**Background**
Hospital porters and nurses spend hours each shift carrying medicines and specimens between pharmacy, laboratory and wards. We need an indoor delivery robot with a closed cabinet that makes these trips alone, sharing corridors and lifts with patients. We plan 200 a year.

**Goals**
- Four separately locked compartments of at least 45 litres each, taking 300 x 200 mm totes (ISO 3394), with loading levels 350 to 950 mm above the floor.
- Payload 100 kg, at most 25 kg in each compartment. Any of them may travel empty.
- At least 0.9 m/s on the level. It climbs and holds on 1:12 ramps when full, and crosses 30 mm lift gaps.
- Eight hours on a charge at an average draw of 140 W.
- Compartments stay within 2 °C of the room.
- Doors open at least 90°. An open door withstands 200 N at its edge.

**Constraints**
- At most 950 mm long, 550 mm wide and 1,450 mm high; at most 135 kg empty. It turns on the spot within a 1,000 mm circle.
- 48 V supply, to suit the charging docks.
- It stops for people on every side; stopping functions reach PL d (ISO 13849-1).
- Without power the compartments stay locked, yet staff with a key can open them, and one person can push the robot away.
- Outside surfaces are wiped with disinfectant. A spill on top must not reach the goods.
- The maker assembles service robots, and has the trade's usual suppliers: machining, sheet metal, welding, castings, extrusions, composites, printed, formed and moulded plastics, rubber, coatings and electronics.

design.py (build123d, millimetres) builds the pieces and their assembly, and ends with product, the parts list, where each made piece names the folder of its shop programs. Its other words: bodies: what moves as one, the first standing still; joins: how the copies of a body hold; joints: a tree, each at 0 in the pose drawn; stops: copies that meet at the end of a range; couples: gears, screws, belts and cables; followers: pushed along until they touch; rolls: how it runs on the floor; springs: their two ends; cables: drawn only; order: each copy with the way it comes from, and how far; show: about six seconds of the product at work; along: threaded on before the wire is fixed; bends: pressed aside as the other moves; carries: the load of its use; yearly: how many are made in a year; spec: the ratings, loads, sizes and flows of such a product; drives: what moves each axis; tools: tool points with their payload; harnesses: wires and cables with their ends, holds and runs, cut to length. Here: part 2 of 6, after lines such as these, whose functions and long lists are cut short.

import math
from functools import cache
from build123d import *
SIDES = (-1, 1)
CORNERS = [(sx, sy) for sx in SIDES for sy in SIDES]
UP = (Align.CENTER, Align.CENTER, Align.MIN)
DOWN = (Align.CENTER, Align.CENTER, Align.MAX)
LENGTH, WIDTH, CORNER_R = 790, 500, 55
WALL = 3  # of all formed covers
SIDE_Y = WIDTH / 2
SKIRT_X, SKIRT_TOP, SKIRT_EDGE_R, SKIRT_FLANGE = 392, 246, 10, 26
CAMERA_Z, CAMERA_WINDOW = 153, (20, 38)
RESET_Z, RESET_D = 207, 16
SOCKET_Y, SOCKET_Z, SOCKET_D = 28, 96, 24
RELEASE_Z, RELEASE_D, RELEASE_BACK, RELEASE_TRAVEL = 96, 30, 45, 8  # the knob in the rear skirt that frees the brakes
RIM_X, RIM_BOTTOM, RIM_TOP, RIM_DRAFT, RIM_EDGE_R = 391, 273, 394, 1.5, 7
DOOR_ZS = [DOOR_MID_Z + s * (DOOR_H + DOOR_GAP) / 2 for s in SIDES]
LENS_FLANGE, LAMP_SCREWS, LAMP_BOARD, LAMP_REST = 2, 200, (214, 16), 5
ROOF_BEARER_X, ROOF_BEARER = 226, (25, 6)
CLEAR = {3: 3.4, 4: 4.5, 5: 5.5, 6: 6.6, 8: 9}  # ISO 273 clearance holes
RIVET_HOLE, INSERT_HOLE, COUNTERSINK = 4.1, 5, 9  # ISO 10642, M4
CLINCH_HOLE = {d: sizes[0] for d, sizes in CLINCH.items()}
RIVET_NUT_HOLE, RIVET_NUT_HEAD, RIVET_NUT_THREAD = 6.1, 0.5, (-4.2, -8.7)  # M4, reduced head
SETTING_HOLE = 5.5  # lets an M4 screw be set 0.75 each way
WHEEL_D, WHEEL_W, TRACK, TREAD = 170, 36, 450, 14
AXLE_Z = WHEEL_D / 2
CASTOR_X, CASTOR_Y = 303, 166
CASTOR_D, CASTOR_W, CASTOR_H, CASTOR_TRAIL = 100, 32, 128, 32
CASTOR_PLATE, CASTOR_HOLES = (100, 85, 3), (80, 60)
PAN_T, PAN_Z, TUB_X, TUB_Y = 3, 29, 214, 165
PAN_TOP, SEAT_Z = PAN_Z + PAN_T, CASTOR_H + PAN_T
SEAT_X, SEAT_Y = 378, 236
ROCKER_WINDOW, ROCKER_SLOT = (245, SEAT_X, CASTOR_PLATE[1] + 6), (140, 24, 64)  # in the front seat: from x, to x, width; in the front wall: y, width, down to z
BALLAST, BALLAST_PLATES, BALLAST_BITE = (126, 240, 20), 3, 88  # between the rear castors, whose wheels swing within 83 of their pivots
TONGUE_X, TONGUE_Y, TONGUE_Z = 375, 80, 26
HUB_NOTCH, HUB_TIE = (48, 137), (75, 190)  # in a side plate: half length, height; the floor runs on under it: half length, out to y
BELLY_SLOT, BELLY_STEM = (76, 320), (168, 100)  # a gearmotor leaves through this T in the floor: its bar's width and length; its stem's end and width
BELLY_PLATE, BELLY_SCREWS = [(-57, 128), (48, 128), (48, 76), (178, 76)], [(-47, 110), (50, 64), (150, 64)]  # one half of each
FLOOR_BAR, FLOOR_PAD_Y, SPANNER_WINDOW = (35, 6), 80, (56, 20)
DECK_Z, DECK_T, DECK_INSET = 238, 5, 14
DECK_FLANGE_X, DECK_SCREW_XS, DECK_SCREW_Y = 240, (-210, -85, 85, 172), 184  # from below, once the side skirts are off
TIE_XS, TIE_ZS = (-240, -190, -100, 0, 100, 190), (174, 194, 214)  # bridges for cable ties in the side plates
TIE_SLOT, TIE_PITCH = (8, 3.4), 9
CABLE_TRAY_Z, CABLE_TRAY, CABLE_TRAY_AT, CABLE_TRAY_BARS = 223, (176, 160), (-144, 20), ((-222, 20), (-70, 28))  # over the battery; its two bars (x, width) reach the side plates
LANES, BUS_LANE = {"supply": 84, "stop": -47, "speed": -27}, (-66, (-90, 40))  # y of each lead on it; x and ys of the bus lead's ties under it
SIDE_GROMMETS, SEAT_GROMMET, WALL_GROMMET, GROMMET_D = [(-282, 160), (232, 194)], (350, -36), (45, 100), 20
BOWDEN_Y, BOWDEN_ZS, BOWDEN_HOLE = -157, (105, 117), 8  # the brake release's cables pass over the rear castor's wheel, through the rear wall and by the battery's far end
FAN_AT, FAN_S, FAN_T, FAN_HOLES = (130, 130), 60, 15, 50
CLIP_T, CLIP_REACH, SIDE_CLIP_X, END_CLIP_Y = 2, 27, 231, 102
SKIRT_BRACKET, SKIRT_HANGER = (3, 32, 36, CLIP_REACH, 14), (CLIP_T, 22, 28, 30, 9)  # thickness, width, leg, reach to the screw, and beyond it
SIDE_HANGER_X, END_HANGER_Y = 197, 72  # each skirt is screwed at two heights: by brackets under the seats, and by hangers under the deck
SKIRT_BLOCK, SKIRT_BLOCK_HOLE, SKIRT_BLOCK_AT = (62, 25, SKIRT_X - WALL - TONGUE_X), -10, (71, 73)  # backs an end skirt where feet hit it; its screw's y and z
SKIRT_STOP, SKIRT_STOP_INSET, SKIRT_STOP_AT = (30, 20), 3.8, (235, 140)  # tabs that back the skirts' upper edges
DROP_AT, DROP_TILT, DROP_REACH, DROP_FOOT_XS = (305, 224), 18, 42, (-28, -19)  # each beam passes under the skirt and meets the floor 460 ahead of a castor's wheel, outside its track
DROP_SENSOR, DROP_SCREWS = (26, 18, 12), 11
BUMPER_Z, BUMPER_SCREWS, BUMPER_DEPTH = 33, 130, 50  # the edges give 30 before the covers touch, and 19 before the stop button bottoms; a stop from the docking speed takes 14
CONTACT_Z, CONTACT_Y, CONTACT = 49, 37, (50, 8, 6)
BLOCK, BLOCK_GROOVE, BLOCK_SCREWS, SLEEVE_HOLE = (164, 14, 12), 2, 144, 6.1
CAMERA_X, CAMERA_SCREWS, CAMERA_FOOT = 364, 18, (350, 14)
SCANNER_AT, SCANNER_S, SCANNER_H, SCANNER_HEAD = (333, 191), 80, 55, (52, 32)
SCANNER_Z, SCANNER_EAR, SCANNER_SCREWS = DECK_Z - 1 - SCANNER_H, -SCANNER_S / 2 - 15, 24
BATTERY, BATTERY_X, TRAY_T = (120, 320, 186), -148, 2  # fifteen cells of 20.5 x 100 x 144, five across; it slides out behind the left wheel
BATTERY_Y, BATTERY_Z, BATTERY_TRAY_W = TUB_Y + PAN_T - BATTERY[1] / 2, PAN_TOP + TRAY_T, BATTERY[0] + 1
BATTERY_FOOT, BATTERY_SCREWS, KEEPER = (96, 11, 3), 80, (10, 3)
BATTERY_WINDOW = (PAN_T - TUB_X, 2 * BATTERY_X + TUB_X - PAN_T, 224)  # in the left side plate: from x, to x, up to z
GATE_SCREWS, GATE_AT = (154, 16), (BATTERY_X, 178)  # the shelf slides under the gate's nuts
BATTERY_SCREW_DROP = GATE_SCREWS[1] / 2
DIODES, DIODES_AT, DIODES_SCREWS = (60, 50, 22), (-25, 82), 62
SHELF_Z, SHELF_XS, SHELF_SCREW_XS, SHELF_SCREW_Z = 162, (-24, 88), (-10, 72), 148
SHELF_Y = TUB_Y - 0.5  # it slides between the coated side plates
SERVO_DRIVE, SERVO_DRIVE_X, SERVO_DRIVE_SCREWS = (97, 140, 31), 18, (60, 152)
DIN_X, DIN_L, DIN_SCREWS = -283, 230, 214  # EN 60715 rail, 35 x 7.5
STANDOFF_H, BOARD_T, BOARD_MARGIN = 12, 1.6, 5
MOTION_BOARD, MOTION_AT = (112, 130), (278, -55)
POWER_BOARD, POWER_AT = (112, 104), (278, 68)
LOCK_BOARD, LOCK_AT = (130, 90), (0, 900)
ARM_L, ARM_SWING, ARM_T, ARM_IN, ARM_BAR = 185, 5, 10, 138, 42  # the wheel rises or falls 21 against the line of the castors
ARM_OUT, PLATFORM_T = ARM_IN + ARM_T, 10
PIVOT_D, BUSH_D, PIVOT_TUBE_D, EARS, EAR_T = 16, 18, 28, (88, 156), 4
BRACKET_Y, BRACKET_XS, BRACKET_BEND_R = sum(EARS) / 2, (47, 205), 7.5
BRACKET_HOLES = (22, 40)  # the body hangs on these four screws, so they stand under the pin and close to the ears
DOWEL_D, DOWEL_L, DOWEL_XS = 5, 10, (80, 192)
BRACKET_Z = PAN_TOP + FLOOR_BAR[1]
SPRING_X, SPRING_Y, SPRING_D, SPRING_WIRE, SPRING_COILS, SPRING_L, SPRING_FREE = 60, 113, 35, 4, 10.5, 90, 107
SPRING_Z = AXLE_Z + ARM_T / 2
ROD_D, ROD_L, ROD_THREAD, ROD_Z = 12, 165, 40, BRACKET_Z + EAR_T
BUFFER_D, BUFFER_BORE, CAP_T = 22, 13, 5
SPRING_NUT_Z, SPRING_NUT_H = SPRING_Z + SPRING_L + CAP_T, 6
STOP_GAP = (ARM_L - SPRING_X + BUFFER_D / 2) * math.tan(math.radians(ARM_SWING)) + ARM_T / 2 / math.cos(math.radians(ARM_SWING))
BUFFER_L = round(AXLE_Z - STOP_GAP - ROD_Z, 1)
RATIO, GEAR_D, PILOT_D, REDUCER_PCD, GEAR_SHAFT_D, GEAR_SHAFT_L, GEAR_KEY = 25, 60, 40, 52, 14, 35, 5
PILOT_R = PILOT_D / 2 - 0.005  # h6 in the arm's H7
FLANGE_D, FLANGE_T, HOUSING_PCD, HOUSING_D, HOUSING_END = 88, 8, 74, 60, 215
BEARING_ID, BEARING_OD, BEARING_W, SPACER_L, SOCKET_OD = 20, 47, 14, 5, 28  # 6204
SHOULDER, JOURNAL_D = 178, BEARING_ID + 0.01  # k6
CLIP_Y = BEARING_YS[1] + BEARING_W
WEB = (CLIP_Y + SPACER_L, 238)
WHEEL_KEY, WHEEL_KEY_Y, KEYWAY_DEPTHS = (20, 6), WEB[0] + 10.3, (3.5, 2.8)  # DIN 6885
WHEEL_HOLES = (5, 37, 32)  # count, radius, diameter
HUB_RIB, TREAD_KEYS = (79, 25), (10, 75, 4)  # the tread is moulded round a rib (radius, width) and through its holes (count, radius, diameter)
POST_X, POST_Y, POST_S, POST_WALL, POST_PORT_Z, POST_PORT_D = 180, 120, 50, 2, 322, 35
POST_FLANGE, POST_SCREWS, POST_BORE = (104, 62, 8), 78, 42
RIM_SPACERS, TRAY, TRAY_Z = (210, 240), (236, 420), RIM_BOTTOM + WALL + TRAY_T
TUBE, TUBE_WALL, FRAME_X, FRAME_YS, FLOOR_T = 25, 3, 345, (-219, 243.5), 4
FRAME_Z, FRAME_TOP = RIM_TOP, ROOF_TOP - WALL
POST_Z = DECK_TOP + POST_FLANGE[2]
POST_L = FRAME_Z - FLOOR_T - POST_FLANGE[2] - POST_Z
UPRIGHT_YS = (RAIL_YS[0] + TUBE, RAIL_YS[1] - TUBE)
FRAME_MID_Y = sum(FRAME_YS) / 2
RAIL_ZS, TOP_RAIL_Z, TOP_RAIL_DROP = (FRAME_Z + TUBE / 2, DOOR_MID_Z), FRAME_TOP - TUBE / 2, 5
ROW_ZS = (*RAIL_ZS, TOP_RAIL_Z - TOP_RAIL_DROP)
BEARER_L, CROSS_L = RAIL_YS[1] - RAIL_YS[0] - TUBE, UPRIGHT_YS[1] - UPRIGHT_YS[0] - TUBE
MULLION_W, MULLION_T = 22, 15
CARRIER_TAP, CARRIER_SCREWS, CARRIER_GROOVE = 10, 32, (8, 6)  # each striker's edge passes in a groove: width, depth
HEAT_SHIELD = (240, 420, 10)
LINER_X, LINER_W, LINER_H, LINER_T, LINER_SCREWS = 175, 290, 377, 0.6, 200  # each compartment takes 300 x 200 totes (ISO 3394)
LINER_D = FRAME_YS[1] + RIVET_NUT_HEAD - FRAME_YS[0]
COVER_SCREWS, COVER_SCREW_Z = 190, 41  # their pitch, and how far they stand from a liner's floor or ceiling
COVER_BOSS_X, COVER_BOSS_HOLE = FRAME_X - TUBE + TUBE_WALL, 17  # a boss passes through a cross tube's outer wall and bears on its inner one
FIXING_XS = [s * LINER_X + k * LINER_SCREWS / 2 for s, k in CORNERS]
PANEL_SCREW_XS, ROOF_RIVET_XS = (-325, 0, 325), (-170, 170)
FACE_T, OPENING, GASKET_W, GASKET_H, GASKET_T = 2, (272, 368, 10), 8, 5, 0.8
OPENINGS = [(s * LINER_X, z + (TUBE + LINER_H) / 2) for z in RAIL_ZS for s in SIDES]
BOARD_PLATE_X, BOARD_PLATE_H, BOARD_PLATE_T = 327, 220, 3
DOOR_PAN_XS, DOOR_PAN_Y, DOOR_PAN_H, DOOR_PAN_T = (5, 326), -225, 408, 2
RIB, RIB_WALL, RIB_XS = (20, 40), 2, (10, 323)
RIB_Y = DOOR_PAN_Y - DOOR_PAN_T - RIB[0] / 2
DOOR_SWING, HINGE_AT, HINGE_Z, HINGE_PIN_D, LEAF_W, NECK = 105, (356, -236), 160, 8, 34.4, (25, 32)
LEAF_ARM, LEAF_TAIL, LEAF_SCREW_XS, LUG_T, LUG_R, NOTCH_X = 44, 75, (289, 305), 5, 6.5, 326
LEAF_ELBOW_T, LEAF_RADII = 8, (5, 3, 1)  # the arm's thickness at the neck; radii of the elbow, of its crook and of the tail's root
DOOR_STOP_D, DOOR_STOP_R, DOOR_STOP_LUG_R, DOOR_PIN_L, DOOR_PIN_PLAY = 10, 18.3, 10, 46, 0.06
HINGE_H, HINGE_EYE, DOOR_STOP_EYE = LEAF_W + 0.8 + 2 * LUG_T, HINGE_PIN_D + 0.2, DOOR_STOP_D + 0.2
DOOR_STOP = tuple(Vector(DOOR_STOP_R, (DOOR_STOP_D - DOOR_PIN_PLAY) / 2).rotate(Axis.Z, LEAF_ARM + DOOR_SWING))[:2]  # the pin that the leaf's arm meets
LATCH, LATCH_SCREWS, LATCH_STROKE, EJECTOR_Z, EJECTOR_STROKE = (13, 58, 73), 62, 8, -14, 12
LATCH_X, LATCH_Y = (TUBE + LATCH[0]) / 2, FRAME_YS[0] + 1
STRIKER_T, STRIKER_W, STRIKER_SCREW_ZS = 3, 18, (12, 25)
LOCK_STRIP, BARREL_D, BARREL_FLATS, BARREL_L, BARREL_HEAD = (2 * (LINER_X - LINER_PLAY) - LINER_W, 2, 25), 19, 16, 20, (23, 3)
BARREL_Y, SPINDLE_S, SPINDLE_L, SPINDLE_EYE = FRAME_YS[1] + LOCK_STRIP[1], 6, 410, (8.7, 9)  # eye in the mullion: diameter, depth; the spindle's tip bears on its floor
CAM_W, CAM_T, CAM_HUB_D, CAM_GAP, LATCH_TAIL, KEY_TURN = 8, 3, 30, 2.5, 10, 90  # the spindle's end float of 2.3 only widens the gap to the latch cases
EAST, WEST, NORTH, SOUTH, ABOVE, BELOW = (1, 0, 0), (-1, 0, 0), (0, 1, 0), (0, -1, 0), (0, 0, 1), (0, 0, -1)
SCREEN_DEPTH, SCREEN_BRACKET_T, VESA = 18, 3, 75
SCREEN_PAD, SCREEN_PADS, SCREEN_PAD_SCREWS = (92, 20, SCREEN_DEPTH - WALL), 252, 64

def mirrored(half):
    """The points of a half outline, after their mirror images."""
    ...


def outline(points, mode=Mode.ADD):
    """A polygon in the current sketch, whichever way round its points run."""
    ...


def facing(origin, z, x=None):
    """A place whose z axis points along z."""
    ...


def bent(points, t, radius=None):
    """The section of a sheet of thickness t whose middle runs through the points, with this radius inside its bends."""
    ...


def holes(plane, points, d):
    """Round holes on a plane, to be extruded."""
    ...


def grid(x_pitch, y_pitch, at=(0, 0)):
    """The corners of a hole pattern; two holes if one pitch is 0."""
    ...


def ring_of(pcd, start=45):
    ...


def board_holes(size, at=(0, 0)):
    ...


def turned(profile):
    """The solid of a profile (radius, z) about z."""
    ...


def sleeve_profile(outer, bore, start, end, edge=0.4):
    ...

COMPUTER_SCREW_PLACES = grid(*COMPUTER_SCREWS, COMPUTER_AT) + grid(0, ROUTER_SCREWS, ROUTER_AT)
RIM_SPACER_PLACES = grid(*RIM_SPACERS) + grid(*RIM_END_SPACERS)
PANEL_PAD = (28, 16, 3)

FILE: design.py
def make_screen_bracket():
    """Carries the screen by its VESA 75 holes, and is screwed to the two pads under the console."""
    with BuildPart() as bracket:
        with BuildSketch(Plane.XY.offset(-SCREEN_DEPTH)):
            RectangleRounded(SCREEN_PADS + SCREEN_PAD[1], SCREEN_PAD[0], 4)
            RectangleRounded(54, 54, 8, mode=Mode.SUBTRACT)
            with Locations(*grid(VESA, VESA), *grid(SCREEN_PADS, SCREEN_PAD_SCREWS)):
                Circle(CLEAR[4] / 2, mode=Mode.SUBTRACT)
        extrude(amount=-SCREEN_BRACKET_T)
    return bracket.part


# ---------------------------------------------------------------- chassis frame
CASTOR_BOLTS, PLATFORM_BOLTS = ([p for sy in SIDES for p in grid(*CASTOR_HOLES, (sx * CASTOR_X, sy * CASTOR_Y))] for sx in SIDES)
DOWELS = [(x, s * BRACKET_Y) for s in SIDES for x in DOWEL_XS]
BRACKET_SCREWS = [p for s in SIDES for p in grid(*BRACKET_HOLES, (ARM_L, s * BRACKET_Y))]
DROP_BEAM = Vector(EAST).rotate(Axis.Y, DROP_TILT)
ON_DROP_BRACKET = Pos(0, 0, CLIP_T / 2) * Rot(0, DROP_TILT, 0) * Pos(DROP_REACH - DROP_SENSOR[0] / 2, 0, CLIP_T / 2)
DROP_SCREW_PLACES = [(sx * (DROP_AT[0] + x), sy * DROP_AT[1]) for sx, sy in CORNERS for x in DROP_FOOT_XS]
SEAT_GROMMETS = grid(2 * SEAT_GROMMET[0], 0, (0, SEAT_GROMMET[1]))
CAMERA_FOOT_SCREWS = grid(0, CAMERA_FOOT[1], (CAMERA_FOOT[0], 0))
POST_SCREW_PLACES = [p for at in grid(2 * POST_X, 2 * POST_Y) for p in grid(POST_SCREWS, 0, at)]
STRUTS = grid(0, 2 * SPRING_Y, (SPRING_X, 0))
SEAT_NUTS = [*grid(2 * SIDE_CLIP_X, 2 * (SIDE_Y - WALL - CLIP_REACH)), *grid(2 * (SKIRT_X - WALL - CLIP_REACH), 2 * END_CLIP_Y)]
SIDE_HANGER_NUTS, END_HANGER_NUTS = grid(2 * SIDE_HANGER_X, 2 * (SIDE_Y - WALL - SKIRT_HANGER[3])), grid(2 * (SKIRT_X - WALL - SKIRT_HANGER[3]), 2 * END_HANGER_Y)
BELLY_SCREW_PLACES = [(x, s * y) for s in SIDES for x, y in BELLY_SCREWS]
RAIL_SCREW_PLACES, DRIVE_SCREW_PLACES = grid(0, DIN_SCREWS, (DIN_X, 0)), grid(*SERVO_DRIVE_SCREWS, (SERVO_DRIVE_X, 0))
DECK_SCREW_PLACES = [(x, s * DECK_SCREW_Y) for s in SIDES for x in DECK_SCREW_XS]


def make_chassis_pan():
    """A tub between two seats, with a tongue bent down at each end. The rockers pass through the front wall and seat, and the gearmotors through the floor."""
    t, seat = PAN_T, CASTOR_H + PAN_T / 2
    wall, tongue = TUB_X - t / 2, TONGUE_X - t / 2
    with BuildPart() as pan:
        extrude(Plane.XZ * bent(mirrored([(wall, PAN_Z + t / 2), (wall, seat), (tongue, seat), (tongue, TONGUE_Z)]), t), amount=SEAT_Y, both=True)
        with BuildSketch():
            RectangleRounded(2 * SEAT_X, 2 * SEAT_Y, 45)
            Rectangle(2 * TUB_X + 4 * t, 2 * SEAT_Y, mode=Mode.SUBTRACT)
            Rectangle(2 * TUB_X + 4 * t, 2 * TUB_Y)
            RectangleRounded(2 * HUB_TIE[0], 2 * HUB_TIE[1], 15)
            RectangleRounded(*BELLY_SLOT, 4, mode=Mode.SUBTRACT)
            RectangleRounded(*BELLY_STEM, 4, align=(Align.MIN, Align.CENTER), mode=Mode.SUBTRACT)
            with GridLocations(2 * (TONGUE_X + 2.5), 2 * (TONGUE_Y + SEAT_Y / 2), 2, 2):
                Rectangle(22, SEAT_Y, mode=Mode.SUBTRACT)
        extrude(amount=SEAT_Z, mode=Mode.INTERSECT)
        with BuildSketch(Plane.XY.offset(CASTOR_H)), GridLocations(2 * SEAT_X - 24, 2 * END_CLIP_Y, 2, 2):  # lugs for the end skirts
            RectangleRounded(24, 32, 4)
        extrude(amount=t)
        (start, end, width), (slot_y, slot_w, slot_z) = ROCKER_WINDOW, ROCKER_SLOT
        with BuildSketch(Plane.XY.offset(slot_z)):
            with Locations(*grid(0, 2 * CASTOR_Y, ((start + end) / 2, 0))):
                RectangleRounded(end - start, width, 6)
            with Locations(*grid(0, 2 * slot_y, (start, 0))):
                Rectangle(2 * (start - TUB_X + 2 * t), slot_w)
            with GridLocations(2 * SEAT_X, 2 * SEAT_Y, 2, 2):  # the corners are open ahead of the drop sensors
                Rectangle(2 * (SEAT_X - DROP_AT[0] + CLIP_T), 2 * (SEAT_Y - CASTOR_Y) - width)
        extrude(amount=SEAT_Z, mode=Mode.SUBTRACT)
        tapped = {3: [*board_holes(MOTION_BOARD, MOTION_AT), *board_holes(POWER_BOARD, POWER_AT), *DROP_SCREW_PLACES, *CAMERA_FOOT_SCREWS]}
        plain = {CLEAR[8]: CASTOR_BOLTS + STRUTS + END_HANGER_NUTS, CLEAR[6]: BRACKET_SCREWS, CLINCH_HOLE[4]: SEAT_NUTS + RAIL_SCREW_PLACES + BELLY_SCREW_PLACES, CLEAR[5]: DOWELS, GROMMET_D: SEAT_GROMMETS}
        for d, points in (tapped | plain).items():
            extrude(holes(Plane.XY, points, d), amount=SEAT_Z, mode=Mode.SUBTRACT)
        for d, points in ((GROMMET_D, [WALL_GROMMET]), (3, grid(0, DIODES_SCREWS, DIODES_AT))):
            extrude(holes(Plane.YZ.offset(TUB_X), points, d), amount=-t, mode=Mode.SUBTRACT)
        extrude(holes(Plane.YZ.offset(-TUB_X), [(BOWDEN_Y, z) for z in BOWDEN_ZS], BOWDEN_HOLE), amount=t, mode=Mode.SUBTRACT)
        extrude(holes(Plane.YZ.offset(-TONGUE_X), [(0, RELEASE_Z)], RESET_D + 0.3), amount=t, mode=Mode.SUBTRACT)
        with BuildSketch(Plane.YZ.offset(TONGUE_X), Plane.YZ.offset(t - TONGUE_X)):
            with Locations((0, BUMPER_Z)):
                Circle(3.5)
            with Locations(*grid(BUMPER_SCREWS, 0, (0, BUMPER_Z)), *mirrored([SKIRT_BLOCK_AT])):
                Circle(CLEAR[4] / 2)
        extrude(amount=-t, mode=Mode.SUBTRACT)
        with BuildSketch(Plane.YZ.offset(TONGUE_X)):
            with Locations((SOCKET_Y, SOCKET_Z)):
                Circle(SOCKET_D / 2 + 4)
            with Locations(*grid(2 * CONTACT_Y, 0, (0, CONTACT_Z + 9))):
                RectangleRounded(20, 36, 6)
            with Locations(*grid(BLOCK_SCREWS, 0, (0, CONTACT_Z))):
                Circle(CLEAR[4] / 2)
        extrude(amount=-t, mode=Mode.SUBTRACT)
    return pan.part


def side_plate(side):
    """A beam of the chassis; its top flange carries the deck. The battery slides out through the left one."""
    t, top, flange_x = PAN_T, DECK_Z - PAN_T / 2, DECK_FLANGE_X
    web = side * (TUB_Y + t / 2)
    with BuildPart() as plate:
        extrude(Plane.YZ * bent([(web, PAN_Z), (web, top), (side * (DECK_SCREW_Y + 12), top)], t), amount=SEAT_X, both=True)
        with BuildSketch(Plane.XZ) as sheet:
            foot, head, ear = [(TUB_X, PAN_Z), (TUB_X, SEAT_Z)], [(flange_x, DECK_Z - 14), (flange_x, DECK_Z)], SIDE_GROMMETS[1][0] + 16
            rear = [(325, SEAT_Z), (325, SEAT_Z + 12), (290, SCANNER_Z - 7), (flange_x + 14, DECK_Z - 14)]
            front = [(ROCKER_WINDOW[0], SEAT_Z), (ROCKER_WINDOW[0], SEAT_Z + 24), (ear, SEAT_Z + 44), (ear, DECK_Z - 14)]
            outline([(-x, z) for x, z in reversed(foot + rear + head)] + foot + front + head)
            RectangleRounded(2 * HUB_NOTCH[0], 2 * HUB_NOTCH[1], 36, mode=Mode.SUBTRACT)
            Rectangle(2 * HUB_TIE[0] + 0.4, 2 * PAN_TOP, mode=Mode.SUBTRACT)
            start, end, lintel = BATTERY_WINDOW
            if side > 0:
                outline([(-TUB_X, 0), (-TUB_X, SEAT_Z), (start, SEAT_Z), (start, lintel), (end, lintel), (end, 0)], Mode.SUBTRACT)
                fillet([sheet.vertices().sort_by_distance((x, lintel))[0] for x in (start, end)], 3)
            with Locations(*[(x, z) for x in TIE_XS for z in TIE_ZS if side < 0 or not start < x < end]), GridLocations(0, TIE_PITCH, 1, 2):
                SlotOverall(*TIE_SLOT, mode=Mode.SUBTRACT)
            with Locations(FAN_AT):
                with GridLocations(0, 9, 1, 5):
                    SlotOverall(38, 5.5, mode=Mode.SUBTRACT)
                with GridLocations(FAN_HOLES, FAN_HOLES, 2, 2):
                    Circle(1.5, mode=Mode.SUBTRACT)
            with Locations((SPRING_X, SPRING_NUT_Z + SPRING_NUT_H)):  # a spanner reaches the spring's nuts here
                RectangleRounded(*SPANNER_WINDOW, 5, mode=Mode.SUBTRACT)
        extrude(amount=SIDE_Y, both=True, mode=Mode.INTERSECT)
        plain = {GROMMET_D: SIDE_GROMMETS, CLEAR[4]: [(x, SHELF_SCREW_Z) for x in SHELF_SCREW_XS]}
        for d, points in (plain | ({CLINCH_HOLE[6]: grid(*GATE_SCREWS, GATE_AT)} if side > 0 else {})).items():
            extrude(holes(Plane.XZ, points, d), amount=SIDE_Y, both=True, mode=Mode.SUBTRACT)
        extrude(holes(Plane.XY.offset(DECK_Z), DECK_SCREW_PLACES, CLEAR[6]), amount=-t, mode=Mode.SUBTRACT)
    return plate.part


def make_right_side_plate():
    return side_plate(-1)


def make_left_side_plate():
    return side_plate(1)


def make_battery_gate():
    """Closes the left side plate across the battery's window, and holds the battery's near end."""
    with BuildPart() as gate:
        with BuildSketch():
            RectangleRounded(GATE_SCREWS[0] + 20, GATE_SCREWS[1] + 20, 5)
            with Locations(*grid(*GATE_SCREWS), *grid(BATTERY_SCREWS, 0, (0, BATTERY_SCREW_DROP))):
                Circle(CLEAR[6] / 2, mode=Mode.SUBTRACT)
        extrude(amount=PAN_T)
    return gate.part


def make_floor_bar():
    """Spans the tub under the pivots, with a pad for each bracket."""
    (width, t), (start, end) = FLOOR_BAR, BRACKET_XS
    with BuildPart() as bar:
        with BuildSketch():
            with Locations(((start + end) / 2, 0)):
                Rectangle(end - start, 2 * TUB_Y)
            RectangleRounded(2 * (end - width), 2 * FLOOR_PAD_Y, 8, mode=Mode.SUBTRACT)
            for d, points in ((CLEAR[6], BRACKET_SCREWS), (DOWEL_D, DOWELS), (CLEAR[8], STRUTS)):
                with Locations(*points):
                    Circle(d / 2, mode=Mode.SUBTRACT)
        extrude(amount=t)
    return bar.part


def make_belly_plate():
    """Closes the floor under the gearmotors."""
    with BuildPart() as plate:
        with BuildSketch() as sheet:
            outline(BELLY_PLATE + [(x, -y) for x, y in reversed(BELLY_PLATE)])
            fillet(sheet.vertices(), 6)
            with Locations(*BELLY_SCREW_PLACES):
                Circle(CLEAR[4] / 2, mode=Mode.SUBTRACT)
        extrude(amount=-TRAY_T)
    return plate.part


def make_cable_tray():
    """Ties the side plates together over the battery, and carries the leads that cross it."""
    bus_x, bus_ys = BUS_LANE
    with BuildPart() as tray:
        with BuildSketch() as sheet:
            with Locations(CABLE_TRAY_AT):
                Rectangle(*CABLE_TRAY)
            for x, width in CABLE_TRAY_BARS:
                with Locations((x, 0)):
                    Rectangle(width, 2 * TUB_Y)
            fillet(sheet.vertices().filter_by(lambda v: abs(v.Y) < TUB_Y - 1), 6)
            with Locations(*[(x, y) for x, _ in CABLE_TRAY_BARS for y in LANES.values()]), GridLocations(0, TIE_PITCH, 1, 2):
                SlotOverall(*TIE_SLOT, mode=Mode.SUBTRACT)
            with Locations(*[(bus_x, y) for y in bus_ys]), GridLocations(TIE_PITCH, 0, 2, 1):
                SlotOverall(*TIE_SLOT, rotation=90, mode=Mode.SUBTRACT)
        extrude(amount=TRAY_T)
    return tray.part


def make_deck():
    with BuildPart() as deck:
        with BuildSketch():
            RectangleRounded(2 * (SKIRT_X - DECK_INSET), WIDTH - 2 * DECK_INSET, CORNER_R - DECK_INSET)
            with Locations(*SIDE_HANGER_NUTS, *END_HANGER_NUTS):
                Circle(CLINCH_HOLE[4] / 2, mode=Mode.SUBTRACT)
            with Locations(*DECK_SCREW_PLACES, *RIM_SPACER_PLACES):
                Circle(CLINCH_HOLE[6] / 2, mode=Mode.SUBTRACT)
            with Locations(*POST_SCREW_PLACES):
                Circle(CLEAR[8] / 2, mode=Mode.SUBTRACT)
            with GridLocations(2 * POST_X, 2 * POST_Y, 2, 2):
                Circle(POST_BORE / 2, mode=Mode.SUBTRACT)
            with PolarLocations(0, 2), Locations(SCANNER_AT):
                Circle(SCANNER_HEAD[0] / 2 + 1.5, mode=Mode.SUBTRACT)
                with Locations(*grid(0, SCANNER_SCREWS, (SCANNER_EAR, 0))):
                    Circle(1.5, mode=Mode.SUBTRACT)
        extrude(amount=DECK_T)
    return deck.part


def make_skirt_stop():
    with BuildPart() as stop:
        with BuildSketch():
            RectangleRounded(*SKIRT_STOP, 3, align=(Align.MAX, Align.CENTER))
        extrude(amount=-DECK_T)
    return stop.part


def make_battery_tray():
    """A channel that the battery slides along."""
    t, x = TRAY_T, (BATTERY_TRAY_W + TRAY_T) / 2
    with BuildPart() as tray:
        extrude(Plane.XZ * bent(mirrored([(x, t / 2), (x, 25)]), t), amount=TUB_Y - 1, both=True)
        with BuildSketch():
            RectangleRounded(70, 230, 20)
        extrude(amount=t, mode=Mode.SUBTRACT)
    return tray.part


def make_battery_keeper():
    """Bridges the tray's far end; the battery's foot slides under it."""
    with BuildPart() as keeper:
        Box(BATTERY_TRAY_W, *KEEPER, align=UP)
    return keeper.part


def make_nose_web():
    """Braces the front seat and its tongue against the tub."""
    tongue, corner = TONGUE_X - PAN_T, 5
    with BuildPart() as web:
        with BuildSketch(Plane.XZ):
            outline([(TUB_X, 44), (TUB_X + 20, 44), (tongue, 90), (tongue, CASTOR_H - corner), (tongue - corner, CASTOR_H), (TUB_X + corner, CASTOR_H), (TUB_X, CASTOR_H - corner)])
        extrude(amount=PAN_T / 2, both=True)
    return web.part


def make_ballast_plate():
    """Stands out from the tub's rear wall, and leaves the rear castors room to swivel."""
    with BuildPart() as plate:
        with BuildSketch():
            with Locations((-TUB_X, 0)):
                Rectangle(*BALLAST[:2], align=(Align.MAX, Align.CENTER))
            with Locations(*grid(0, 2 * CASTOR_Y, (-CASTOR_X, 0))):
                Circle(BALLAST_BITE, mode=Mode.SUBTRACT)
        extrude(amount=BALLAST[2])
    return plate.part


def make_drop_bracket():
    """Its nose dips through the seat's open corner, so that the sensor on it looks out under the skirt."""
    t, tip = CLIP_T, DROP_BEAM * DROP_REACH
    with BuildPart() as bracket:
        extrude(Plane.XZ * bent([(DROP_FOOT_XS[0] - 5, t / 2), (0, t / 2), (tip.X, tip.Z + t / 2)], t), amount=10, both=True)
        extrude(holes(Plane.XY, [(x, 0) for x in DROP_FOOT_XS], CLEAR[3]), amount=t, mode=Mode.SUBTRACT)
        extrude(holes(Plane(ON_DROP_BRACKET), grid(0, DROP_SCREWS), 3), amount=-t, mode=Mode.SUBTRACT)
    return bracket.part


def make_drive_shelf():
    """With the servo drive on it, it slides back past the springs and leaves by the battery's window."""
    t, (start, end) = TRAY_T, SHELF_XS
    with BuildPart() as shelf:
        extrude(Plane.YZ.offset(start) * bent(mirrored([(SHELF_Y - t / 2, -t / 2), (SHELF_Y - t / 2, SHELF_SCREW_Z - SHELF_Z - 8)]), t), amount=end - start)
        extrude(holes(Plane.XZ, [(x, SHELF_SCREW_Z - SHELF_Z) for x in SHELF_SCREW_XS], CLINCH_HOLE[4]), amount=TUB_Y, both=True, mode=Mode.SUBTRACT)
        with BuildSketch(), Locations(*grid(0, 2 * SPRING_Y, (end, 0))):
            SlotCenterToCenter(2 * (end - SPRING_X), SPRING_D + 11)
        extrude(amount=-t, mode=Mode.SUBTRACT)
        extrude(holes(Plane.XY, DRIVE_SCREW_PLACES, CLINCH_HOLE[4]), amount=-t, mode=Mode.SUBTRACT)
    return shelf.part


def make_scanner_bracket():
    t, web, top = TRAY_T, -SCANNER_S / 2 - 4, DECK_Z - SCANNER_Z
    with BuildPart() as bracket:
        extrude(Plane.XZ * bent([(SCANNER_EAR - 9, top - t / 2), (web, top - t / 2), (web, -t / 2), (14, -t / 2)], t), amount=20, both=True)
        for x, d in ((0, CLEAR[4]), (SCANNER_EAR, CLEAR[3])):
            extrude(holes(Plane.XY.offset(-t), grid(0, SCANNER_SCREWS, (x, 0)), d), amount=top + t, mode=Mode.SUBTRACT)
    return bracket.part


def make_camera_bracket():
    t, middle = TRAY_T, CAMERA_Z - SEAT_Z
    foot = CAMERA_FOOT[0] - CAMERA_X
    with BuildPart() as bracket:
        extrude(Plane.XZ * bent([(-t / 2, middle + 16), (-t / 2, t / 2), (foot - 7, t / 2)], t), amount=13, both=True)
        extrude(holes(Plane.XY, grid(0, CAMERA_FOOT[1], (foot, 0)), CLEAR[3]), amount=t, mode=Mode.SUBTRACT)
        extrude(holes(Plane.YZ, grid(0, CAMERA_SCREWS, (0, middle)), CLEAR[3]), amount=-t, mode=Mode.SUBTRACT)
    return bracket.part


def make_contact_block():
    with BuildPart() as block:
        Box(*BLOCK, align=UP)
        with Locations((0, 0, BLOCK[2])):
            Box(BLOCK[0], CONTACT[1] + 0.2, BLOCK_GROOVE, align=DOWN, mode=Mode.SUBTRACT)
        for pitch, d in ((2 * CONTACT_Y, SLEEVE_HOLE), (BLOCK_SCREWS, 4)):
            with GridLocations(pitch, 0, 2, 1):
                Hole(d / 2)
    return block.part


def make_charging_contact():
    with BuildPart() as contact:
        Box(*CONTACT, align=UP)
        Hole(2)
    return contact.part


# ---------------------------------------------------------------- drive module; round pieces lie along z, outward
def make_pivot_bracket():
    t, (start, end), high = EAR_T, BRACKET_XS, AXLE_Z - BRACKET_Z
    y = (EARS[1] - EARS[0] + t) / 2
    with BuildPart() as bracket:
        extrude(Plane.YZ.offset(start) * bent(mirrored([(y, t / 2), (y, high + 15)]), t, BRACKET_BEND_R), amount=end - start)
        with BuildSketch(Plane.XZ) as side:
            outline([(start, 0), (end, 0), (end, 28), (ARM_L + 14, high + 15), (ARM_L - 14, high + 15), (ARM_L - 50, 28), (start, 28)])
            fillet(side.vertices().group_by(Axis.Y)[-1], 12)
            with Locations((ARM_L, high)):
                Circle(PIVOT_D / 2, mode=Mode.SUBTRACT)
        extrude(amount=2 * y, both=True, mode=Mode.INTERSECT)
        extrude(holes(Plane.XY, grid(*BRACKET_HOLES, (ARM_L, 0)), CLINCH_HOLE[6]), amount=t, mode=Mode.SUBTRACT)
        extrude(holes(Plane.XY, [(x, 0) for x in DOWEL_XS], DOWEL_D + 0.1), amount=t, mode=Mode.SUBTRACT)  # the dowels set the wheel's toe
        extrude(holes(Plane.XY, grid(0, 2 * (BRACKET_Y - SPRING_Y), (SPRING_X, 0)), 8.4), amount=t, mode=Mode.SUBTRACT)  # one for each side of the robot
    return bracket.part


ARM_COUNTERBORE = (10, 5.5)


def swing_arm(side):
    """A rocker: the drive wheel is at one end, and a swan neck rises to the front castor at the other."""
    half, edge, under = ARM_BAR / 2, CASTOR_X - CASTOR_PLATE[0] / 2, CASTOR_H - AXLE_Z
    top, tip = under + PLATFORM_T, CASTOR_X + 30
    crest = top + 24
    neck = [(ARM_L + 15, -half), (edge, under), (edge, top), (tip, top), (tip, top + 6), (edge, crest), (edge - 25, crest), (edge - 25 - crest + half, half)]
    with BuildPart() as arm:
        with BuildSketch() as plate:
            Circle(FLANGE_D / 2 + 1)
            outline([(x, -side * z) for x, z in [(0, -half), *neck, (0, half)]])
            fillet(plate.vertices().filter_by(lambda v: 0 < v.X < edge - 1 or abs(v.Y) > crest - 1), 15)
            Circle(PILOT_D / 2, mode=Mode.SUBTRACT)  # H7: centres the reducer and the bearing housing
            with Locations((ARM_L, 0)):
                Circle(PIVOT_TUBE_D / 2 + 0.1, mode=Mode.SUBTRACT)
            with Locations(*ring_of(HOUSING_PCD)):
                Circle(3, mode=Mode.SUBTRACT)
        extrude(amount=ARM_T)
        with Locations((0, 0, ARM_T)), Locations(*ring_of(REDUCER_PCD, 0)):
            CounterBoreHole(CLEAR[5] / 2, ARM_COUNTERBORE[0] / 2, ARM_COUNTERBORE[1])
    return arm.part


def make_right_swing_arm():
    return swing_arm(-1)


def make_left_swing_arm():
    return swing_arm(1)

def make_castor_platform():
    with BuildPart() as platform:
        with BuildSketch():
            RectangleRounded(*CASTOR_PLATE[:2], 7.5)
            with GridLocations(*CASTOR_HOLES, 2, 2):
                Circle(4, mode=Mode.SUBTRACT)
        extrude(amount=PLATFORM_T)
    return platform.part


def make_spring_lug():
    with BuildPart() as lug:
        with BuildSketch() as plate:
            Rectangle(44, 2 * (ARM_IN - SPRING_Y))
            with Locations((0, SPRING_Y - ARM_IN)):
                Rectangle(44, 8, mode=Mode.SUBTRACT)
            fillet(plate.vertices().group_by(Axis.Y)[0], 15)
            Circle(ROD_D / 2 + 2, mode=Mode.SUBTRACT)
        extrude(amount=ARM_T / 2, both=True)
    return lug.part


TUBE_ENDS = (EARS[0] + 1.2, EARS[1] - 1.2)
PIVOT_TUBE = sleeve_profile(PIVOT_TUBE_D, BUSH_D, *TUBE_ENDS, 0.6)
PIN_GROOVES, PIN_GROOVE = (EARS[0] - EAR_T - 1.3, EARS[1] + EAR_T + 0.2), (15.2, 1.1)  # DIN 471
PIN_ENDS, PIN_R = (EARS[0] - EAR_T - 4, EARS[1] + EAR_T + 4), PIVOT_D / 2 - 0.02
PIVOT_PIN = [(0, PIN_ENDS[0]), (PIN_R - 0.8, PIN_ENDS[0]), (PIN_R, PIN_ENDS[0] + 0.8), (PIN_R, PIN_ENDS[1] - 0.8), (PIN_R - 0.8, PIN_ENDS[1]), (0, PIN_ENDS[1])]
TAP_DEPTH, TAP_RUN_OUT = 18, 6  # of the M8 holes in guide rod and wheel shaft
GUIDE_ROD = [(0, 0), (ROD_D / 2 - 0.3, 0), (ROD_D / 2, 0.3), (ROD_D / 2, ROD_L - 1.2), (ROD_D / 2 - 1.2, ROD_L), (0, ROD_L)]
CAP_NOSE = round(SPRING_Z + SPRING_L - AXLE_Z - STOP_GAP - BUFFER_L, 1)
SPRING_CAP = [(ROD_D / 2 + 0.15, -CAP_NOSE), (BUFFER_D / 2 - 0.5, -CAP_NOSE), (BUFFER_D / 2 + 0.5, 1 - CAP_NOSE), (BUFFER_D / 2 + 0.5, 0), (19, 0), (19, CAP_T - 1), (18, CAP_T), (ROD_D / 2 + 0.15, CAP_T)]
HOUSING_GROOVE = (49.5, 1.85)  # DIN 472
BEARING_HOUSING = [(17, ARM_OUT - 4), (PILOT_D / 2 - 0.5, ARM_OUT - 4), (PILOT_R, ARM_OUT - 3.5), (PILOT_R, ARM_OUT), (FLANGE_D / 2 - 0.5, ARM_OUT), (FLANGE_D / 2, ARM_OUT + 0.5),
                   (FLANGE_D / 2, ARM_OUT + FLANGE_T), (HOUSING_D / 2, ARM_OUT + FLANGE_T), (HOUSING_D / 2, HOUSING_END - 1), (HOUSING_D / 2 - 1, HOUSING_END), (BEARING_OD / 2 + 0.6, HOUSING_END),
                   (BEARING_OD / 2, HOUSING_END - 0.6), (BEARING_OD / 2, SHOULDER), (20.5, SHOULDER), (20.5, SHOULDER - 2), (17, SHOULDER - 2)]
SHAFT_ENDS, SOCKET_END = (ARM_IN + 5, WEB[1] - 0.5), ARM_IN + GEAR_SHAFT_L + 1
SOCKET_BORE = GEAR_SHAFT_D + 0.1  # greased; the two pilots stray less than its play, so the reducer's bearings take no side load
WHEEL_SHAFT = [(0, SOCKET_END), (SOCKET_BORE / 2, SOCKET_END), (SOCKET_BORE / 2, SHAFT_ENDS[0] + 0.6), (SOCKET_BORE / 2 + 0.6, SHAFT_ENDS[0]), (SOCKET_OD / 2 - 0.6, SHAFT_ENDS[0]),
               (SOCKET_OD / 2, SHAFT_ENDS[0] + 0.6), (SOCKET_OD / 2, SHOULDER), (JOURNAL_D / 2, SHOULDER), (JOURNAL_D / 2, SHAFT_ENDS[1] - 0.5), (BEARING_ID / 2 - 0.5, SHAFT_ENDS[1]), (0, SHAFT_ENDS[1])]
WHEEL_FACES, HUB_R = ((TRACK - WHEEL_W) / 2, (TRACK + WHEEL_W) / 2), WHEEL_D / 2 - TREAD
RIB_FACES = [(TRACK + s * HUB_RIB[1]) / 2 for s in SIDES]
WHEEL_HUB = [(BEARING_ID / 2, WEB[0] + 0.5), (BEARING_ID / 2 + 0.5, WEB[0]), (HUB_R - 10, WEB[0]), (HUB_R - 7, WHEEL_FACES[0]), (HUB_R - 0.8, WHEEL_FACES[0]), (HUB_R, WHEEL_FACES[0] + 0.8),
             (HUB_R, RIB_FACES[0]), (HUB_RIB[0] - 1, RIB_FACES[0]), (HUB_RIB[0], RIB_FACES[0] + 1), (HUB_RIB[0], RIB_FACES[1] - 1), (HUB_RIB[0] - 1, RIB_FACES[1]), (HUB_R, RIB_FACES[1]),
             (HUB_R, WHEEL_FACES[1] - 0.8), (HUB_R - 0.8, WHEEL_FACES[1]), (HUB_R - 7, WHEEL_FACES[1]), (HUB_R - 10, WEB[1]), (BEARING_ID / 2, WEB[1])]


def blind_m8():
    """An M8 hole below z = 0, with the tap drill's run-out."""
    return turned([(0, 0), (4, 0), (4, -TAP_DEPTH), (3.4, -TAP_DEPTH), (3.4, 2 - TAP_DEPTH - TAP_RUN_OUT), (0, -TAP_DEPTH - TAP_RUN_OUT)])


def make_pivot_tube():
    return turned(PIVOT_TUBE)


def make_pivot_pin():
    with BuildPart() as pin:
        add(turned(PIVOT_PIN))
        with BuildSketch(*[Plane.XY.offset(z) for z in PIN_GROOVES]):
            Circle(PIVOT_D)
            Circle(PIN_GROOVE[0] / 2, mode=Mode.SUBTRACT)
        extrude(amount=PIN_GROOVE[1], mode=Mode.SUBTRACT)
    return pin.part


def make_guide_rod():
    with BuildPart() as rod:
        add(turned(GUIDE_ROD))
        add(blind_m8(), rotation=(180, 0, 0), mode=Mode.SUBTRACT)
    return rod.part


def plain_tube(outer, bore, length):
    with BuildPart() as tube:
        Cylinder(outer / 2, length, align=UP)
        Hole(bore / 2)
    return tube.part


def make_suspension_spring():
    return plain_tube(SPRING_D, SPRING_D - 2 * SPRING_WIRE, SPRING_L)


def make_travel_stop():
    return plain_tube(BUFFER_D, BUFFER_BORE, BUFFER_L)


def make_spring_cap():
    return turned(SPRING_CAP)


def make_bearing_housing():
    with BuildPart() as housing:
        add(turned(BEARING_HOUSING))
        with Locations((0, 0, CLIP_Y)):
            Cylinder(HOUSING_GROOVE[0] / 2, HOUSING_GROOVE[1], align=UP, mode=Mode.SUBTRACT)
        extrude(holes(Plane.XY.offset(ARM_OUT), ring_of(HOUSING_PCD), CLEAR[6]), amount=FLANGE_T, mode=Mode.SUBTRACT)
    return housing.part


def shaft_keyways():
    """The floors of the wheel's keyway and of the open slot for the reducer's key."""
    with BuildSketch(Plane.YZ.offset(BEARING_ID / 2 - KEYWAY_DEPTHS[0])) as wheel, Locations((0, WHEEL_KEY_Y)):
        SlotOverall(*WHEEL_KEY, rotation=90)
    with BuildSketch(Plane.YZ.offset(GEAR_SHAFT_D / 2 - 1)) as reducer, Locations((0, SHAFT_ENDS[0] + 13)):
        SlotOverall(GEAR_SHAFT_L - 1, GEAR_KEY, rotation=90)
    return wheel.sketch, reducer.sketch


def make_wheel_shaft():
    with BuildPart() as shaft:
        add(turned(WHEEL_SHAFT))
        add(Pos(0, 0, SHAFT_ENDS[1]) * blind_m8(), mode=Mode.SUBTRACT)
        for keyway in shaft_keyways():
            extrude(keyway, amount=SOCKET_OD, mode=Mode.SUBTRACT)
    return shaft.part


BEARING_SPACER = sleeve_profile(SOCKET_OD - 1, BEARING_ID + 0.1, 0, SPACER_L, 0.3)


def make_bearing_spacer():
    return turned(BEARING_SPACER)


def make_wheel_hub():
    with BuildPart() as hub:
        add(turned(WHEEL_HUB))
        with BuildSketch(Plane.XY.offset(WHEEL_FACES[0])):
            Rectangle(BEARING_ID / 2 + KEYWAY_DEPTHS[1], WHEEL_KEY[1], align=(Align.MIN, Align.CENTER))
            for count, radius, d in (WHEEL_HOLES, TREAD_KEYS):
                with PolarLocations(radius, count):
                    Circle(d / 2)
        extrude(amount=WHEEL_W, mode=Mode.SUBTRACT)
    return hub.part


def make_tyre():
    with BuildPart() as tyre:
        Cylinder(WHEEL_D / 2, WHEEL_W)
        fillet(tyre.edges().filter_by(GeomType.CIRCLE), 8)
        Hole(HUB_R - 3)
        add(Pos(0, 0, -TRACK / 2) * make_wheel_hub(), mode=Mode.SUBTRACT)
    return tyre.part


# ---------------------------------------------------------------- posts, tray and cabinet frame
# A tube lies along x. Each hole is (x, the face's way out, offset across the face, diameter).
ROOF_HOLES = [(x, ABOVE, 0, RIVET_HOLE) for x in ROOF_RIVET_XS]
UPRIGHT_L, UPRIGHT_Z = FRAME_TOP - FRAME_Z, (FRAME_TOP + FRAME_Z) / 2
CARRIER_SCREW_ZS = [z + s * CARRIER_SCREWS / 2 - UPRIGHT_Z for z in DOOR_ZS for s in SIDES]
TUBES = {
    "rail": (2 * FRAME_X, [(x, SOUTH, 0, RIVET_HOLE) for x in FIXING_XS]),
    "top rail": (2 * FRAME_X, [(x, SOUTH, TOP_RAIL_DROP, RIVET_HOLE) for x in FIXING_XS] + ROOF_HOLES),
    "far rail": (2 * FRAME_X, [(x, NORTH, 0, RIVET_NUT_HOLE) for x in (*FIXING_XS, *PANEL_SCREW_XS)]),
    "far top rail": (2 * FRAME_X, [(x, NORTH, -TOP_RAIL_DROP, RIVET_NUT_HOLE) for x in PANEL_SCREW_XS] + ROOF_HOLES),
    "upright": (UPRIGHT_L, []),
    "cross tube": (CROSS_L, [(s * COVER_SCREWS / 2, way, 0, d) for s in SIDES for way, d in ((NORTH, SETTING_HOLE), (SOUTH, COVER_BOSS_HOLE))]),
    "bearer": (BEARER_L, [(0, NORTH, 0, 3.2)]),  # vent for welding
    "post": (POST_L, [(POST_PORT_Z - POST_Z - POST_L / 2, (0, 0, s), 0, POST_PORT_D) for s in SIDES], POST_S, POST_WALL),
}
TUBE_R = 2


def hole_mouth(x, way, across, size):
    return Vector(x, 0, 0) + Vector(way) * (size / 2) + Vector(EAST).cross(Vector(way)) * across


def square_tube(length, drilled, size=TUBE, wall=TUBE_WALL):
    with BuildPart() as tube:
        with BuildSketch(Plane.YZ):
            RectangleRounded(size, size, TUBE_R)
            Rectangle(size - 2 * wall, size - 2 * wall, mode=Mode.SUBTRACT)
        extrude(amount=length / 2, both=True)
        for x, way, across, d in drilled:
            with Locations(facing(hole_mouth(x, way, across, size), way)):
                Cylinder(d / 2, 2 * wall + 1, mode=Mode.SUBTRACT)
    return tube.part


def make_rail():
    return square_tube(*TUBES["rail"])


def make_top_rail():
    return square_tube(*TUBES["top rail"])


def make_far_rail():
    return square_tube(*TUBES["far rail"])


def make_far_top_rail():
    return square_tube(*TUBES["far top rail"])


def make_upright():
    return square_tube(*TUBES["upright"])


def make_mullion():
    """A solid bar, tapped for the latch carriers; the release spindles turn in its back."""
    d, depth = SPINDLE_EYE
    with BuildPart() as bar:
        Box(MULLION_W, MULLION_T, UPRIGHT_L)
        extrude(holes(Plane.XZ, [(0, z) for z in CARRIER_SCREW_ZS], 6), amount=MULLION_T, both=True, mode=Mode.SUBTRACT)
        for z in DOOR_ZS:
            add(facing((0, MULLION_T / 2, z - UPRIGHT_Z), NORTH) * turned([(0, 0), (d / 2, 0), (d / 2, -depth), (0, -depth - 0.3 * d)]), mode=Mode.SUBTRACT)
    return bar.part


def make_latch_carrier():
    """Has a latch on each side, and draws out to the front with both. The key for its screws passes only when the doors are open."""
    with BuildPart() as carrier:
        Box(TUBE, TUBE, LATCH[2])
        with Locations(*[facing((x, 0, z), (x, 0, 0)) for x, z in grid(TUBE, LATCH_SCREWS)]):
            CounterBoreHole(1.65, 2, CARRIER_TAP, TUBE)
        with Locations(*[facing((s * TUBE / 2, 0, 0), (s, 0, 0)) for s in SIDES]):
            Box(TUBE, *CARRIER_GROOVE, align=DOWN, mode=Mode.SUBTRACT)
        extrude(holes(Plane.XZ, grid(0, CARRIER_SCREWS), CLEAR[6]), amount=TUBE, both=True, mode=Mode.SUBTRACT)
    return carrier.part


def make_lock_strip():
    """A welded channel that plugs the slot between the liners, which slide in along its legs. The far panel's pads stand in its windows."""
    width, t, leg = LOCK_STRIP
    with BuildSketch() as barrel:
        Circle(BARREL_D / 2 + 0.15)
        Rectangle(2 * BARREL_D, BARREL_FLATS + 0.3, mode=Mode.INTERSECT)
    with BuildPart() as strip:
        extrude(Plane.XZ.offset(-FRAME_Z) * bent(mirrored([((width - t) / 2, t / 2), ((width - t) / 2, t - leg)]), t), amount=4 - UPRIGHT_L)
        with BuildSketch():
            with Locations(*[(0, z) for z in (*RAIL_ZS, TOP_RAIL_Z)]), GridLocations(width, 0, 2, 1):  # the legs stop at the rails
                Rectangle(5 * t, TUBE + 1)
            with Locations(*[(0, z) for z in ROW_ZS]):
                RectangleRounded(*[size + 1 for size in PANEL_PAD[:2]], 3)
            with Locations(*[(0, z) for z in DOOR_ZS]):
                add(barrel.sketch)
        extrude(amount=leg, both=True, mode=Mode.SUBTRACT)
    return strip.part


def make_release_spindle():
    with BuildPart() as spindle:
        Box(SPINDLE_S, SPINDLE_S, SPINDLE_L, align=UP)
    return spindle.part


def make_release_cam():
    """At the end of the key's turn, its two ends have drawn the bolts of both doors by their tails. Its hub is too wide to get between the latch cases."""
    with BuildPart() as cam:
        with BuildSketch():
            SlotCenterToCenter(2 * math.hypot(LATCH_X, LATCH_STROKE), CAM_W, rotation=math.degrees(math.atan2(LATCH_STROKE, LATCH_X)) - KEY_TURN)
            Circle(CAM_HUB_D / 2)
            Rectangle(SPINDLE_S + 0.2, SPINDLE_S + 0.2, mode=Mode.SUBTRACT)
        extrude(amount=-CAM_T)
    return cam.part


def make_roof_bearer():
    with BuildPart() as bar:
        Box(BEARER_L, *ROOF_BEARER)
    return bar.part


def make_cross_tube():
    return square_tube(*TUBES["cross tube"])


def make_bearer():
    return square_tube(*TUBES["bearer"])


def make_post():
    return square_tube(*TUBES["post"])


def make_post_flange():
    with BuildPart() as flange:
        with BuildSketch():
            RectangleRounded(*POST_FLANGE[:2], 8)
            Circle(POST_BORE / 2, mode=Mode.SUBTRACT)
            with GridLocations(POST_SCREWS, 0, 2, 1):
                Circle(4, mode=Mode.SUBTRACT)
        extrude(amount=POST_FLANGE[2])
    return flange.part


def make_electronics_tray():
    t = TRAY_T
    with BuildPart() as tray:
        extrude(Plane.YZ * bent(mirrored([(TRAY[1] / 2, -t / 2), (TRAY[1] / 2, 14)]), t), amount=TRAY[0] / 2, both=True)
        extrude(holes(Plane.XY, grid(*RIM_SPACERS), CLEAR[6]), amount=-t, mode=Mode.SUBTRACT)
        extrude(holes(Plane.XY, COMPUTER_SCREW_PLACES, CLINCH_HOLE[3]), amount=-t, mode=Mode.SUBTRACT)
    return tray.part


def make_cabinet_floor():
    """Shuts the compartments and their latches off from the computer's bay."""
    with BuildPart() as floor:
        with BuildSketch():
            RectangleRounded(2 * FRAME_X, 2 * FRAME_YS[1], 4)
            with GridLocations(0, 140, 1, 3):  # fingers that back the rim's end walls
                RectangleRounded(2 * (RIM_X - WALL - 1), 30, 4)
            with Locations(*POST_SCREW_PLACES):
                Circle(CLEAR[8] / 2, mode=Mode.SUBTRACT)
        extrude(amount=-FLOOR_T)
    return floor.part


def make_heat_shield():
    """Self-adhesive closed-cell foam under the floor, over the computer."""
    with BuildPart() as shield:
        with BuildSketch():
            RectangleRounded(*HEAT_SHIELD[:2], 10)
        extrude(amount=-HEAT_SHIELD[2])
    return shield.part


def make_board_plate():
    with BuildPart() as plate:
        with BuildSketch():
            with Locations((FRAME_MID_Y - LOCK_AT[0], 0)):
                Rectangle(CROSS_L, BOARD_PLATE_H)
            with Locations(*board_holes(LOCK_BOARD)):
                Circle(CLINCH_HOLE[3] / 2, mode=Mode.SUBTRACT)
        extrude(amount=-BOARD_PLATE_T)
    return plate.part


def make_face_plate():
    with BuildPart() as plate:
        with BuildSketch(Plane.XZ):
            with Locations((0, UPRIGHT_Z)):
                RectangleRounded(2 * FRAME_X, UPRIGHT_L - 8, 3)
            with Locations(*OPENINGS):
                RectangleRounded(*OPENING, mode=Mode.SUBTRACT)
            with Locations(*[(0, z) for z in DOOR_ZS]):
                RectangleRounded(2 * LINER_X - LINER_W, LATCH[2] + 6, 2, mode=Mode.SUBTRACT)
            with Locations(*[p for z in DOOR_ZS for p in grid(2 * FRAME_X, 2 * HINGE_Z, (0, z))]):
                RectangleRounded(2 * (FRAME_X - NOTCH_X), HINGE_H + 4, 2, mode=Mode.SUBTRACT)
            with Locations(*[(x, z) for x in FIXING_XS for z in ROW_ZS]):
                Circle(RIVET_HOLE / 2, mode=Mode.SUBTRACT)
        extrude(amount=FACE_T)
    return plate.part


def make_door_gasket():
    """A V seal of 40 Shore A. The door bends its lip by 1 with about 2 N, half of which bears on the latch."""
    w, h, t, edge = GASKET_W, GASKET_H, GASKET_T, OPENING[0] / 2
    lip = t * math.hypot(w, h) / w
    with BuildSketch() as opening:
        RectangleRounded(*OPENING)
    with BuildPart() as gasket:
        with BuildSketch(Plane.XZ):
            outline([(edge + u, z) for u, z in ((0, 0), (w, 0), (w, t), (2, t), (2, t + 0.5), (w, h - lip), (w, h), (w - 0.3, h), (0, t + 0.6))])
        sweep(path=opening.wire())
    return gasket.part


def make_liner_shell():
    """Floor, outer side and ceiling of a compartment, about its middle. It is turned so that its holes meet a cross tube."""
    t, x, z = LINER_T, LINER_W / 2, (LINER_H - LINER_T) / 2
    with BuildPart() as shell:
        extrude(Plane.XZ * bent([(t - x, -z), (x - t / 2, -z), (x - t / 2, z), (t - x, z)], t, 1), amount=LINER_D / 2, both=True)
        fillet(shell.edges().filter_by(Axis.Z).group_by(Axis.X)[0], 1.2)
        extrude(holes(Plane.YZ, grid(COVER_SCREWS, 0, (0, COVER_SCREW_Z - LINER_H / 2)), SETTING_HOLE), amount=x, mode=Mode.SUBTRACT)
    return shell.part


def liner_back(end):
    """The inner side and the back, with a tab for the screws; for the front (1) or the rear (-1) compartments."""
    t, x, y = LINER_T, end * LINER_W / 2, LINER_D / 2
    with BuildPart() as back:
        extrude(bent([(end * t / 2 - x, -y), (end * t / 2 - x, y + t / 2), (x, y + t / 2)], t, 1), amount=LINER_H / 2, both=True)
        with BuildSketch(Plane.XZ.offset(-y)), Locations((0, -LINER_H / 2)):
            RectangleRounded(LINER_SCREWS + 30, 2 * TUBE - 6, 5)
            with Locations(*grid(LINER_SCREWS, 0, (0, -TUBE / 2))):
                Circle(SETTING_HOLE / 2, mode=Mode.SUBTRACT)
        extrude(amount=-t)
    return back.part


def make_front_liner_back():
    return liner_back(1)


def make_rear_liner_back():
    return liner_back(-1)


def make_door_pan():
    t, (start, end) = DOOR_PAN_T, DOOR_PAN_XS
    back, front, z, middle = DOOR_PAN_Y - t / 2, WALL - SIDE_Y, (DOOR_PAN_H - t) / 2, (start + end) / 2
    on_back = Plane.XZ.offset(-DOOR_PAN_Y)
    with BuildPart() as pan:
        extrude(Plane.YZ.offset(start + 3 * t) * bent([(front, -z), (back, -z), (back, z), (front, z)], t), amount=end - start - 6 * t)
        for x, half in ((start + t / 2, z - 3 * t), (end - t / 2, HINGE_Z - RIB[1] / 2 - 3 * t)):
            extrude(bent([(x, front), (x, back), (middle, back)], t), amount=half, both=True)
        extrude(holes(on_back, [(x, s * HINGE_Z) for x in LEAF_SCREW_XS for s in SIDES], SETTING_HOLE), amount=t, mode=Mode.SUBTRACT)
        extrude(holes(on_back, [(LATCH_X, z) for z in STRIKER_SCREW_ZS], CLINCH_HOLE[4]), amount=t, mode=Mode.SUBTRACT)
    return pan.part


def make_door_rib():
    """Bonded between skin and pan; the hinge leaf plugs into its end."""
    start, end = RIB_XS
    with BuildPart() as rib:
        with BuildSketch(Plane.YZ.offset(start)):
            Rectangle(*RIB)
            Rectangle(RIB[0] - 2 * RIB_WALL, RIB[1] - 2 * RIB_WALL, mode=Mode.SUBTRACT)
        extrude(amount=end - start)
        extrude(holes(Plane.XZ, [(x, 0) for x in LEAF_SCREW_XS], SETTING_HOLE), amount=-RIB[0], mode=Mode.SUBTRACT)
    return rib.part


def hinge_leaf_section():
    """About the pin: a knuckle, an arm, a swan neck that clears the end cover's edge, and a tail for the door's rib.
    When the door is flung against its stop, the neck is the spring that takes the blow."""
    inner, outer = NECK
    bore, arm = RIB[0] - 2 * RIB_WALL, Rot(0, 0, LEAF_ARM)
    with BuildSketch() as section:
        Circle(outer)
        outline([(0, 0), (2 * outer / math.tan(math.radians(LEAF_ARM)), 2 * outer), (-2 * outer, 2 * outer), (-2 * outer, 0)], Mode.INTERSECT)
        with Locations((-LEAF_TAIL, RIB_Y + bore / 2 - HINGE_AT[1])):
            Rectangle(LEAF_TAIL - inner, bore - 0.4, align=(Align.MIN, Align.MAX))
        Circle(inner, mode=Mode.SUBTRACT)
        with Locations(arm):
            outline([(0, 0), (outer, 0), (outer, -LEAF_ELBOW_T), (0, -LUG_R)])
        Circle(LUG_R)
        for corner, radius in zip((arm * Pos(outer, -LEAF_ELBOW_T), arm * Pos(inner, 0), Pos(-outer, bore / 2)), LEAF_RADII):
            fillet(section.vertices().sort_by_distance(corner.position)[0], radius)
    return section.sketch


def make_hinge_leaf():
    with BuildPart() as leaf:
        extrude(hinge_leaf_section(), amount=LEAF_W / 2, both=True)
        Hole(HINGE_PIN_D / 2)
        extrude(holes(Plane.XZ, [(x - HINGE_AT[0], 0) for x in LEAF_SCREW_XS], 4), amount=RIB[0], both=True, mode=Mode.SUBTRACT)
    return leaf.part


def make_hinge_lug():
    """About the pin. A fixture sets its height while it is welded, on both faces, round the upright's corner; the eyes are then drilled in line."""
    side, face = FRAME_X - HINGE_AT[0], UPRIGHT_YS[0] - TUBE / 2 - HINGE_AT[1]
    (x, y), r = DOOR_STOP, DOOR_STOP_LUG_R
    tangent = math.atan2(y, x) + math.acos((LUG_R - r) / math.hypot(x, y))
    u, v = math.cos(tangent), math.sin(tangent)
    with BuildPart() as lug:
        with BuildSketch() as plate:
            outline([(LUG_R, 0), (LUG_R, face), (0, face + 20), (side, face + 20), (side, face), (x - r, face), (x - r, y), (x + r * u, y + r * v), (LUG_R * u, LUG_R * v)])
            for at, radius, eye in (((0, 0), LUG_R, HINGE_EYE), (DOOR_STOP, r, DOOR_STOP_EYE)):
                with Locations(at):
                    Circle(radius)
                    Circle(eye / 2, mode=Mode.SUBTRACT)
        extrude(plate.sketch, amount=LUG_T / 2, both=True)
    return lug.part


def knurled_pin(d, eye):
    """The knurl under its head is pressed into the upper lug."""
    head, knurl, r, length = d / 2 + 1.5, eye / 2 + 0.02, (d - DOOR_PIN_PLAY) / 2, DOOR_PIN_L
    return turned([(0, 1.5), (head - 0.4, 1.5), (head, 1.1), (head, 0), (knurl, 0), (knurl, 0.3 - LUG_T), (r, -LUG_T), (r, 0.5 - length), (r - 0.5, -length), (0, -length)])


def make_hinge_pin():
    return knurled_pin(HINGE_PIN_D, HINGE_EYE)


def make_door_stop_pin():
    return knurled_pin(DOOR_STOP_D, DOOR_STOP_EYE)


def make_striker():
    """About the latch's mouth."""
    t, foot = STRIKER_T, DOOR_PAN_Y - LATCH_Y
    with BuildPart() as striker:
        extrude(Plane.YZ * bent([(foot + t / 2, STRIKER_SCREW_ZS[1] + 7), (foot + t / 2, 0), (20, 0)], t), amount=STRIKER_W / 2, both=True)
        with BuildSketch(), Locations((0, 11.7)):
            RectangleRounded(8, 9, 0.5)
        extrude(amount=t, both=True, mode=Mode.SUBTRACT)
        extrude(holes(Plane.XZ.offset(-foot), [(0, z) for z in STRIKER_SCREW_ZS], SETTING_HOLE), amount=-t, mode=Mode.SUBTRACT)
    return striker.part


# ---------------------------------------------------------------- circuit boards
def bare_board(size, mounting):
    with BuildPart() as board:
        with BuildSketch():
            RectangleRounded(*size, 3)
            with Locations(*mounting):
                Circle(1.6, mode=Mode.SUBTRACT)
        extrude(amount=BOARD_T)
    return board.part


def make_motion_board():
    return bare_board(MOTION_BOARD, board_holes(MOTION_BOARD))


def make_power_board():
    return bare_board(POWER_BOARD, board_holes(POWER_BOARD))


def make_lock_board():
    return bare_board(LOCK_BOARD, board_holes(LOCK_BOARD))


def make_lamp_board():
    return bare_board(LAMP_BOARD, grid(LAMP_SCREWS, 0))


# ---------------------------------------------------------------- bought: fasteners
HEX_KEY = {3: 2, 4: 2.5, 5: 3, 6: 4, 8: 5}
